We need our own 2 mL microcentrifuge tube for molecular biology labs, the throwaway kind they fill by pipette, spin, freeze and bin. Plan on 20 million a year. It has to hold 2.0 mL with the lid shut and not leak when it's shaken or turned over. Samples are small and precious, so very little should cling to the wall, and the last drop should collect where a pipette can get it. Tips are up to 8 mm wide at the mouth. People also want to read the fill to the nearest quarter of a millilitre and write a label on the tube.

It must drop into the usual 11.0 mm holes and hang from the top face. Rotor pockets are 40 mm deep from that face. Racks have the holes on a square 17 mm pitch, and people fill every hole with shut tubes. It gets spun at 20,000 x g in 45 degree fixed-angle rotors, with samples up to 1.2 g/mL. Then it goes into the freezer at -80 °C, sometimes full to the 2 mL line. Some labs autoclave the empties at 121 °C for 15 minutes, and everyone wipes them with 70% ethanol or bleach.

The lid matters most to the people who do this all day. It must work with one hand, and it can't get lost or end up on someone else's sample. A thumb should shut it with no more than 50 N and open it with no more than 30 N. How you make it, and where, is up to you.

# The design

## What the hole, the pocket and the spin ask for

The 11.0 mm hole and the 40 mm pocket fix the envelope, and 2.0 mL has to fit inside it. The spin is the hard load. A 1.2 g tube with 2.4 g of sample at 20,000 x g weighs 0.0036 × 20,000 × 9.81 = 706 N. The liquid also pushes the barrel outward. The lid must seal well, yet give way to a thumb at 30 N.

## Keeping the lid with its tube

| Option | For | Against |
|---|---|---|
| Screw cap with a gasket | seals surely | two hands; caps get swapped; a second piece in contact with the sample |
| Loose push-in cap | simple moulds | gets lost or swapped |
| **Plug cap on a moulded strap** | one hand, always the right cap, one piece | needs a material that hinges, and a seal without a gasket |

I choose the strap. The tube is then a single moulding with no bought parts.

## One resin for hinge, freezer and autoclave

Polystyrene softens below 121 °C, and polyethylene is too close to its melting point there. Polycarbonate stands the heat but makes a poor living hinge. Polypropylene hinges, takes the autoclave and resists ethanol and bleach. I use a medical grade in a low-retention blend, with the inside moulded on a polished core.

## Fitting 2 mL into the pocket

The barrel is 10.8 mm across under the flange and tapers 0.5° a side to 10.2 mm at its foot. The wall is 0.84 mm. Two millilitres then stand 35.5 mm above the tip, 1.8 mm below the shut plug's end at 37.3 mm.

A 1.0 mm wall would have to grow inward. The liquid would rise by about 2.5 mm and the plug would dip into it.

| Bottom | Result |
|---|---|
| Flat | the last drop spreads round a corner about 8.5 mm across |
| Long 20° cone with a 1 mm tip radius | about 4 mm longer: 43 mm in a 40 mm pocket |
| **Blunt cone, 50° from the axis, round tip** | drains to the centre; 39.3 mm below the flange |

The tip is flattened over 1.5 mm for the gate, and the floor there is 0.75 mm thick.

The 13.0 mm flange, 1.6 mm thick, hangs on the hole's face. If it carried the whole axial share of the spin, 706 × cos 45° = 500 N, the barrel's 25 mm² section would see 20 MPa.

Where the pocket does not back the lower wall, I estimate 41 bar. Hoop stress is then 4.1 × 4.68 / 0.84 = 23 MPa, against a yield of 30 to 35 MPa. At 25,000 x g, which I set as the rating, the estimate is 29 MPa. That is too near yield to show the rating: test spins must bear it out, or it must come down toward 20,000 x g.

## A snap that a thumb can beat

A plain friction plug has nothing to pull it home. I add a low bead in the bore:

- The plug's nose, 8.9 mm across, enters a mouth that flares to 10.0 mm.
- The lip, 9.24 mm across, passes the 8.95 mm bead, squeezed by 0.29 mm on the diameter.
- It comes to rest on the bead's lower ramp, sloped at 12°, with 0.09 mm of squeeze a side. The ramp keeps drawing the cap's rim onto the flange.

The lip's back slopes at 25°, steeper than the ramp, so it seals on one line. The plug's wall thins from 0.8 mm at the root to 0.4 mm behind the lip and 0.3 mm at the end. That thin end is the spring.

The plug is hollow, which leaves about 0.32 mL of air over a full tube.

## A hinge that loops instead of creasing

The web is 0.35 mm thick and 4.0 mm wide. It leaves at the flange's underside, so its ends lie 2.85 mm apart when shut and it curls at a radius of 1.43 mm. Skin strain is 0.175 / 1.43 = 12%. A 0.6 mm web in the same place would see 23%. The half loop takes 4.48 mm of the web's 4.78 mm, so it is not taut when shut. Each end thickens to a 0.9 mm root through a smooth sweep, without a notch.

After its first flexing the web keeps a set, and the cap rests 136° open.

## Thumb room against rack pitch

The lift tab reaches 2.7 mm past the flange and is bevelled underneath. The cap plate thickens from 1.1 mm at the hinge to 1.5 mm toward the tab, which the thumb bends. Shut, tab to hinge loop measures 19.3 mm, more than the 17 mm pitch. To fit in line, the tab would have to stop about 0.4 mm past the flange, with nothing left to push. I keep the tab for now; the tubes stand turned by 30°. A neighbour's strap then passes 17 × sin 30° - 2.0 = 6.5 mm from the tab's centreline, where the cap reaches 5.6 mm at most. Nothing on the tube sets that turn, so the buyer must be asked whether users can be told to make it. If not, tab and hinge loop must lose at least 2.3 mm between them.

## Moulding it flat, in one pull

At 20 million a year, 32 cavities need 625,000 shots. At 10 s each that is about 1,740 hours, so one mould can do it.

| Feature | Material and process | What it asks of the shape |
|---|---|---|
| Whole tube | medical PP, injection moulded | cap lies flat, plug pointing the same way as the mouth |
| Barrel | one-piece cavity, polished core | 0.5° draft, no lengthwise seam |
| Flange and cap plate | formed at the parting face | 5° draft, 0.3 mm edge radii |
| Bead and lip | stripped off the core pin and the plug's sleeve | undercuts of 1.7% and 3.7% of the diameter, gentle ramps |
| Marks and writing patch | cut and textured in the cavity | 0.05 and 0.02 mm proud, so the wall has no notch |

There are eight marks, one every 0.25 mL, with longer ones at each half millilitre. They are placed from the inside shape. The frosted patch behind them is 15 mm high and about 8 mm wide.

## From the mould to the bag

1. Mould and cool.
2. Draw the pin from inside the plug, so that the lip can give.
3. Strip flange, strap and cap together off the core pin and the plug's sleeve.
4. Flex the hinge while warm.
5. Inspect for short shots and flash, and leak-test samples.
6. Bag with the caps open.

## Check against the brief

| Target | Verdict |
|---|---|
| 20 million a year | met on paper with one 32-cavity mould at 10 s a cycle |
| 2.0 mL, lid shut | met: 2.32 mL under the cap |
| No leak when shaken or inverted | to be tested |
| Little clings; last drop collects | cone drains to the tip; retention to be tested |
| 8 mm pipette tips | met: 8.95 mm clear at the bead |
| 11.0 mm hole | met: at most 10.81 mm over the marks and patch. The fillet under the flange holds it about 0.08 mm high if the hole's edge is sharp |
| 40 mm pocket | met: 39.3 mm, which leaves 0.7 mm under the tip |
| Every hole at 17 mm pitch | missed in line, 19.3 mm against 17 mm; fits with the tubes turned by 30°, which is still to be put to the buyer |
| 20,000 x g at 45°, 1.2 g/mL | 23 MPa estimated; to be tested |
| -80 °C, full to 2 mL | holds on paper: under 9 N of push against 16 N from a relaxed cap; to be tested |
| Autoclave at 121 °C | with the cap open only; to be tested |
| Ethanol, bleach | suits PP; to be tested |
| Read to 0.25 mL, write a label | met, though the marks carry no numerals and must be counted |
| One hand, lid stays with its tube | the strap keeps the lid on; one-handed use depends on the snap forces below; hinge life to be tested |
| Shut within 50 N | estimated 32 to 49 N, with hardly a margin; to be tested |
| Open within 30 N | estimated 20 to 29 N, with hardly a margin; to be tested |

The weak spots come from my own choices, and the first two stay open:

- **Snap force.** The upper ends of both estimates, 49 and 29 N, lie only 1 N inside the target. A bead of 8.90 mm would squeeze the lip by 0.34 mm instead of 0.29 mm and, in proportion, take them to 57 and 34 N, which misses both. The lower bead eases the thumb but holds the cap less firmly, with 33 N instead of 39 N. The first mouldings must settle it; if they need more than 50 or 30 N, the bead must be lowered and the cap's hold in the freezer worked out again.
- **Freezing.** Ice takes 0.18 mL of the 0.32 mL of air in a full tube. Pressure rises by 0.18 / 0.14 = 1.3 bar, which pushes the cap with just under 9 N. A new cap should hold 33 N, but PP may relax to half of that, about 16 N. A barrel 1.5 mm shorter would leave only 0.24 mL of air, and the push would be 21 N, more than a relaxed cap holds. The price is that only 0.7 mm is left under the tip in the pocket. How far the cap relaxes must be tested with full tubes in the freezer.
- **Rotor type.** Spun along its axis at 20,000 x g with a dense sample, the foot would see about 42 MPa and bulge. The tube is for close-fitting fixed-angle rotors only.
- **Cold hinge.** PP turns brittle in the freezer, so the cap is worked only after thawing.

design.py (build123d, millimetres) builds the pieces and their assembly, and ends with product, the parts list, where each made piece names the folder of its shop programs. Its other words: bodies: what moves as one, the first standing still; holds_by: the pair that keeps a setting, or hand, or load; stops: copies that meet at the end of a range; order: each copy with the way it comes from, and how far; show: about six seconds of the product at work; stands: false if it is held, hung or bolted down; tube: a soft hose that may be pinched shut; limbs: a latch, tab or flap that bends as part of its piece; yearly: how many are made in a year; spec: the ratings, loads, sizes and flows of such a product.

FILE: design.py
from math import cos, pi, radians, sin, tan

from build123d import *


LENGTH = 40.9  # leaves air for the ice of a full tube, and 0.7 under the tip in a 40 mm pocket
BARREL_D = 10.8
DRAFT = 0.5
WALL = 0.85
CONE_ANGLE = 50  # from the axis
TIP_R, FLOOR_T = 3.0, 0.75  # the tip is flattened for the gate
SHOULDER_R = 1.2
FLANGE_D = 13.0
FLANGE_T = 1.6
EDGE_DRAFT = 5
EDGE_R = 0.3

# Mouth: a lead-in, then the snap bead. The shut plug's lip seals on the bead's lower ramp, which draws the cap onto the flange
MOUTH_D, LEAD_IN = 10.0, 0.9
BORE_D = 9.1  # at the foot of that ramp
BEAD_D, BEAD_CREST = 8.95, 0.1  # as high as a thumb's 30 N allows, since the lip is a closed ring
BEAD_IN, BEAD_ANGLE = 1.4, 12  # length of the upper ramp, slope of the lower one
PRELOAD = 0.05  # the lip's crest is still so far up the ramp when the rim lands

# Graduations at the front, writing patch at the back: engraved in the cavity, so they stand proud and don't notch the wall
CAPACITY, TICK_STEP = 2000, 250  # microlitres
TICK_W = 0.45
LONG_TICK, SHORT_TICK = 90, 40  # degrees round the barrel
PATCH_Z, PATCH_H, PATCH_ARC = 21, 15, 90  # frosted; a plain field as high as its texture
TICK_RISE, PATCH_RISE = 0.05, 0.02

# Strap: two stiff roots that sweep without a notch into a living hinge, which loops when the cap is shut
SPAN = 21.4  # tube axis to cap axis, as moulded
STRAP_W, STRAP_T = 4.0, 0.9
STRAP_BLEND = 1.0
WEB_T = 0.35
WEB_SLACK, WEB_RAMP = 0.3, 0.8
REST_ANGLE, CURL_X, CURL_L = 44, -9.7, 2.6  # the set that the flexed web keeps, from where and over what length

# Cap
CAP_D = 13.3
PLATE_T, PLATE_SLOPE = 1.3, 2  # round the plug; it thickens toward the tab, which the thumb bends
RIM_W = 1.0
SIDE_L, SIDE_ANGLE = 2.8, 8  # straight sides that close in toward the tab
TAB_REACH, TAB_W, TAB_R = 9.2, 5.5, 3.0  # shut, tab to hinge loop is 19.3: at a pitch of 17 the tubes stand turned by 30 degrees
BEVEL_L, BEVEL_H = 1.3, 1.1  # thins the tab's underside for a thumb
PLUG_H = 3.6  # beyond the rim
PLUG_D = 8.9  # at the neck behind the lip
LIP_D, LIP_R = 9.24, 0.5  # 0.14 over the bore and 0.29 over the bead
LIP_ANGLE, NOSE_ANGLE, NOSE_H = 25, 25, 0.5  # steeper behind than the ramp, so that it seals on one line
PLUG_MOUTH_D = 8.3  # the thin end is the spring of the snap
PLUG_FLOOR_D, PLUG_ROOT_R = 7.4, 0.5  # its floor is one wall thick, which leaves air over a full tube

UNDER = LENGTH - FLANGE_T  # the flange's underside and, as moulded, the cap's outer face
PARTING = UNDER + EDGE_R
WEB_Z = UNDER + WEB_T / 2
WEB_L = pi * (LENGTH - WEB_Z) + WEB_SLACK  # shut, it loops about the flange's top face
ROOT_L = (SPAN - WEB_L) / 2
SEAL_Z = LENGTH - PLUG_H + NOSE_H - PRELOAD  # the bead's foot
TIP_Z = TIP_R - WALL + FLOOR_T  # centre of the round tip
TAPER = tan(radians(DRAFT))
CONE_SIN, CONE_COS = sin(radians(CONE_ANGLE)), cos(radians(CONE_ANGLE))


def shoulder(radius, z, tip_r):
    """Radius and height at which a drafted wall through (radius, z) meets the cone round a tip of tip_r."""
    apex = TIP_Z - tip_r / CONE_SIN
    r = (radius - (z - apex) * TAPER) / (1 - TAPER * CONE_COS / CONE_SIN)
    return r, apex + r * CONE_COS / CONE_SIN


def level(microlitres):
    """Height at which so much liquid stands."""
    r, z = shoulder(BORE_D / 2, SEAL_Z, TIP_R - WALL)
    in_cone = pi * r**3 * CONE_COS / CONE_SIN / 3
    return z + ((r**3 + 3 * TAPER * (microlitres - in_cone) / pi) ** (1 / 3) - r) / TAPER


def vessel_section(radius, z, inset, above):
    """Half section of the outside (inset 0) or the inside (inset WALL): round tip, cone, drafted wall, then the points above."""
    tip_r = TIP_R - inset
    corner = shoulder(radius, z, tip_r)
    with BuildSketch() as section:
        with BuildLine():
            tip = CenterArc((0, TIP_Z), tip_r, -90, 90 - CONE_ANGLE)
            Polyline(tip @ 1, corner, (radius, z), *above, tip @ 0)
        make_face()
        fillet(section.vertices().sort_by_distance(corner)[0], SHOULDER_R - inset)
    return section.sketch


def marking(z, height, arc, rise, facing):
    """A low field on the barrel, with sloped ends so that it strips from the cavity."""
    low, high = (BARREL_D / 2 - (UNDER - h) * TAPER for h in (z, z + height))
    with BuildPart() as field:
        with BuildSketch(Plane.XZ.rotated((0, 0, facing - arc / 2))):
            Polygon((low - rise, z - rise), (low + rise, z + rise), (high + rise, z + height - rise), (high - rise, z + height + rise), align=None)
        revolve(axis=Axis.Z, revolution_arc=arc)
    return field.part


def rounded_plate(plan):
    """The flange or the cap's plate: drafted, with rounded edges, and widest at the parting."""
    with BuildPart() as plate:
        with BuildSketch(Plane.XY.offset(UNDER)):
            add(plan)
        extrude(amount=FLANGE_T)
        draft(plate.faces().sort_by(Axis.Z)[1:-1], Plane.XY.offset(PARTING), EDGE_DRAFT)
        fillet(plate.edges().filter_by(Plane.XY), EDGE_R)
    return plate.part


def strap_root():
    """The stiff end of the strap, blended into the flange or cap and swept down to the web."""
    ring = FLANGE_D / 2 - 1.5 * EDGE_R
    with BuildPart() as root:
        with BuildSketch(Plane.XY.offset(UNDER)) as plan:
            Circle(ring)
            Rectangle(ROOT_L, STRAP_W, align=(Align.MAX, Align.CENTER))
            fillet(plan.vertices().filter_by_position(Axis.X, -ring, 0), STRAP_BLEND)
            Circle(ring - EDGE_R, mode=Mode.SUBTRACT)
        extrude(amount=STRAP_T)
        with BuildSketch(Plane.XZ) as side:
            with BuildLine():
                ramp = TangentArc((-ROOT_L, UNDER + WEB_T), (WEB_RAMP - ROOT_L, UNDER + STRAP_T), tangent=(1, 0))
                Polyline(ramp @ 1, (0, UNDER + STRAP_T), (0, UNDER), (-ROOT_L, UNDER), ramp @ 0)
            make_face()
            fillet(side.vertices().sort_by_distance(ramp @ 1)[0], STRAP_BLEND)
        extrude(amount=STRAP_W, both=True, mode=Mode.INTERSECT)
    return root.part


def body():
    """Barrel, flange, mouth and markings, standing on the tip."""
    crest = SEAL_Z + (BORE_D - BEAD_D) / 2 / tan(radians(BEAD_ANGLE))
    bead = [(BEAD_D / 2, crest), (BEAD_D / 2, crest + BEAD_CREST)]
    throat = [(BORE_D / 2 + (z - SEAL_Z) * TAPER, z) for z in (crest + BEAD_CREST + BEAD_IN, LENGTH - LEAD_IN)]
    flange = rounded_plate(Circle(FLANGE_D / 2))
    with BuildPart() as part:
        with BuildSketch(Plane.XZ):
            add(vessel_section(BARREL_D / 2, UNDER, 0, [(0, UNDER)]))
        revolve(axis=Axis.Z)
        split(bisect_by=Plane.XY)
        add(flange)
        fillet(part.edges().filter_by(GeomType.CIRCLE).filter_by(lambda e: abs(e.radius - BARREL_D / 2) < 0.01), EDGE_R)
        add(strap_root())
        with BuildSketch(Plane.XZ):
            add(vessel_section(BORE_D / 2, SEAL_Z, WALL, [*bead, *throat, (MOUTH_D / 2, LENGTH), (0, LENGTH)]))
        revolve(axis=Axis.Z, mode=Mode.SUBTRACT)
        for volume in range(TICK_STEP, CAPACITY + 1, TICK_STEP):
            arc = SHORT_TICK if volume % (2 * TICK_STEP) else LONG_TICK
            add(marking(level(volume) - TICK_W / 2, TICK_W, arc, TICK_RISE, -90))
        add(marking(PATCH_Z, PATCH_H, PATCH_ARC, PATCH_RISE, 90))
    return part.part


def cap():
    """Plate, rim, lift tab and plug about the plug's axis: plug up, tab toward +x."""
    floor = Plane((0, 0, UNDER + PLATE_T)).rotated((0, -PLATE_SLOPE, 0))
    foot, end = UNDER + WALL, LENGTH + PLUG_H
    lip = end - NOSE_H
    with BuildSketch() as plan:
        with BuildLine():
            back = CenterArc((0, 0), CAP_D / 2, 90 - SIDE_ANGLE, 180 + 2 * SIDE_ANGLE)
            FilletPolyline(back @ 1, back @ 1 + (back % 1) * SIDE_L, (TAB_REACH, -TAB_W / 2), (TAB_REACH, TAB_W / 2),
                           back @ 0 - (back % 0) * SIDE_L, back @ 0, radius=TAB_R)
        make_face()
    with BuildSketch() as recess:
        add(plan.sketch)
        offset(amount=-RIM_W)
        split(bisect_by=Plane.YZ.offset(TAB_REACH - BEVEL_L - RIM_W), keep=Keep.BOTTOM)
        fillet(recess.vertices().group_by(Axis.X)[-1], TAB_R - RIM_W)
    with BuildPart() as part:
        add(rounded_plate(plan.sketch))
        extrude(floor * recess.sketch, FLANGE_T, dir=(0, 0, 1), mode=Mode.SUBTRACT)
        split(bisect_by=Plane((TAB_REACH - BEVEL_L, 0, LENGTH), z_dir=(BEVEL_H, 0, BEVEL_L)), keep=Keep.BOTTOM)
        with BuildSketch(Plane.XZ):
            with BuildLine():
                crest = CenterArc((LIP_D / 2 - LIP_R, lip), LIP_R, -LIP_ANGLE, LIP_ANGLE + NOSE_ANGLE)
                back, front = crest @ 0, crest @ 1
                neck = back.Y - (back.X - PLUG_D / 2) / tan(radians(LIP_ANGLE))
                Polyline(front, (front.X - (end - front.Y) * tan(radians(NOSE_ANGLE)), end), (0, end), (0, foot),
                         (PLUG_D / 2 + (neck - foot) * TAPER, foot), (PLUG_D / 2, neck), back)
            make_face()
        revolve(axis=Axis.Z)
        fillet(part.edges().filter_by(GeomType.ELLIPSE).filter_by(lambda e: e.is_closed), PLUG_ROOT_R)
        with BuildSketch(Plane.XZ) as hollow:
            Polygon((0, foot), (PLUG_FLOOR_D / 2, foot), (PLUG_MOUTH_D / 2, end), (0, end), align=None)
            fillet(hollow.vertices().sort_by_distance((PLUG_FLOOR_D / 2, foot))[0], PLUG_ROOT_R)
        revolve(axis=Axis.Z, mode=Mode.SUBTRACT)
        add(strap_root())
    return part.part


def curl(bend):
    """The axis round which the web is curled, and the cap's place beyond it."""
    axis = Axis((CURL_X, 0, WEB_Z + CURL_L / radians(bend)), (0, 1, 0))
    return axis, Pos(axis.position) * Rot(0, bend, 0) * Pos(-axis.position) * Pos(CURL_L - SPAN, 0, 0) * Rot(0, 0, 180)


def make_tube(bend=REST_ANGLE):
    """The whole moulding. With bend 0 it lies flat, as in the mould."""
    vessel, lid = body(), cap()
    with BuildPart() as tube:
        add(vessel)
        with BuildSketch(Plane.YZ.offset(-ROOT_L)):
            with Locations((0, WEB_Z)):
                Rectangle(STRAP_W, WEB_T)
        if bend:
            axis, place = curl(bend)
            extrude(amount=ROOT_L + CURL_X)
            revolve(tube.faces().sort_by(Axis.X)[0], axis, bend)
            extrude(tube.faces().sort_by(Axis.X)[0], SPAN - ROOT_L + CURL_X - CURL_L)
            add(place * lid)
        else:
            extrude(amount=-WEB_L)
            add(Pos(-SPAN, 0, 0) * Rot(0, 0, 180) * lid)
    return tube.part


if __name__ == "__main__":
    assembly = Compound(children=[
        Location() * make_tube(),  # Tube-1
    ])


def on_cap(x, z):
    """Where a point of the cap lies while it rests open."""
    return (curl(REST_ANGLE)[1] * Pos(x, 0, z)).position


# The web curls into an unbroken loop; its swing is given as one pivot that brings the cap's rim squarely onto the flange
SHUT = 180 - REST_ANGLE
FOLDED_BACK = -100 - REST_ANGLE  # past flat, until the tab meets the barrel
half_chord = (Vector(0, 0, LENGTH) - on_cap(0, LENGTH)) / 2
PIVOT = on_cap(0, LENGTH) + half_chord + Vector(half_chord.Z, 0, -half_chord.X) / tan(radians(SHUT / 2))
TAB = on_cap(TAB_REACH - BEVEL_L / 2, LENGTH - BEVEL_H / 2)

product = {
    "name": "2.0 mL low-retention microcentrifuge tube",
    "yearly": 20_000_000,
    "pieces": {"Tube": {"folder": "tube", "material": "PP medical", "finish": "clear"}},  # a slightly milky low-retention blend
    "bodies": {"tube": ["Tube-1"]},
    # Lip and bead hold the cap only when it is shut; open, it rests on the set of its web
    "limbs": [{"name": "cap", "of": "Tube-1", "box": [[-2 * SPAN, -CAP_D, UNDER - 1], [PIVOT.X, CAP_D, LENGTH + SPAN]],
               "at": PIVOT, "axis": [0, 1, 0], "range": [FOLDED_BACK, SHUT], "holds_by": ["cap", "Tube-1"]}],
    "stops": [{"joint": "cap", "at": end, "between": ["cap", "Tube-1"]} for end in (FOLDED_BACK, SHUT)],
    "order": [{"put": ["Tube-1"]}],
    "show": [{"move": {"cap": SHUT - 12}, "seconds": 1.5}, {"move": {"cap": SHUT}, "seconds": 0.5}, {"move": {"cap": SHUT}, "seconds": 1},
             {"move": {"cap": -REST_ANGLE}, "seconds": 2}, {"move": {"cap": 0}, "seconds": 1}],
    "stands": False,
    "spec": {
        "mates": [["Tube-1", "tube 2"]],
        # It is autoclaved with the cap open, and the hinge is worked only when thawed
        "wetted": ["Tube-1"], "meets": ["water", "ethanol", "bleach", "autoclave"], "range_c": [-80, 121], "rcf": 25000, "grams": 1.2,
        # The rated spin is in a 45 degree rotor: the lower barrel then has a hoop stress of 24 MPa with water and 29 at 1.2 g/ml, just under yield.
        # The tube and 2 mL at 1.2 g/ml bear on the pocket's wall, rim and floor; given as one force
        "loads": [{"on": "Tube-1", "newtons": 880, "way": [0, 0, -1], "at": [0, 0, WALL]}],
        "acts": [
            {"act": "lift", "mate": "bench", "grip": "Tube-1", "at": [0, -BARREL_D / 2, UNDER - 5], "by": [],
             "curve": [[0, 0.012], [50, 0.012]], "source": "worked"},
            {"act": "tube into hole", "mate": "tube 2 hole", "grip": "Tube-1", "at": [0, -FLANGE_D / 2, PARTING], "by": [],
             "curve": [[UNDER, -0.012], [0, -0.012]], "source": "worked"},
            {"act": "swing cap clear to fill", "joint": "cap", "from": 0, "to": -REST_ANGLE, "grip": "Tube-1", "at": TAB, "hold": "Tube-1", "by": ["cap"],
             "curve": [[0, 0], [-REST_ANGLE, 0.05]], "source": "worked"},
            {"act": "snap cap close", "joint": "cap", "from": 0, "to": SHUT, "grip": "Tube-1", "at": on_cap(0, UNDER), "hold": "Tube-1", "by": [["cap", "Tube-1"]],
             "curve": [[0, 0], [SHUT - 14, 0.3], [SHUT - 10, 15], [SHUT - 4.5, 38], [SHUT - 2, 15], [SHUT - 1, -2], [SHUT, 20]], "source": "worked"},
            {"act": "tube from hole", "mate": "tube 2 hole", "grip": "Tube-1", "at": [0, -FLANGE_D / 2, PARTING], "by": [],
             "curve": [[0, 0.012], [UNDER, 0.012]], "source": "worked"},
            {"act": "snap cap open", "joint": "cap", "from": SHUT, "to": 0, "grip": "Tube-1", "at": TAB, "hold": "Tube-1", "by": [["cap", "Tube-1"]],
             "curve": [[SHUT, 19], [SHUT - 1.5, 23], [SHUT - 4, 9], [SHUT - 8, 5], [SHUT - 14, -0.15], [0, 0]], "source": "worked"},
        ],
    },
}
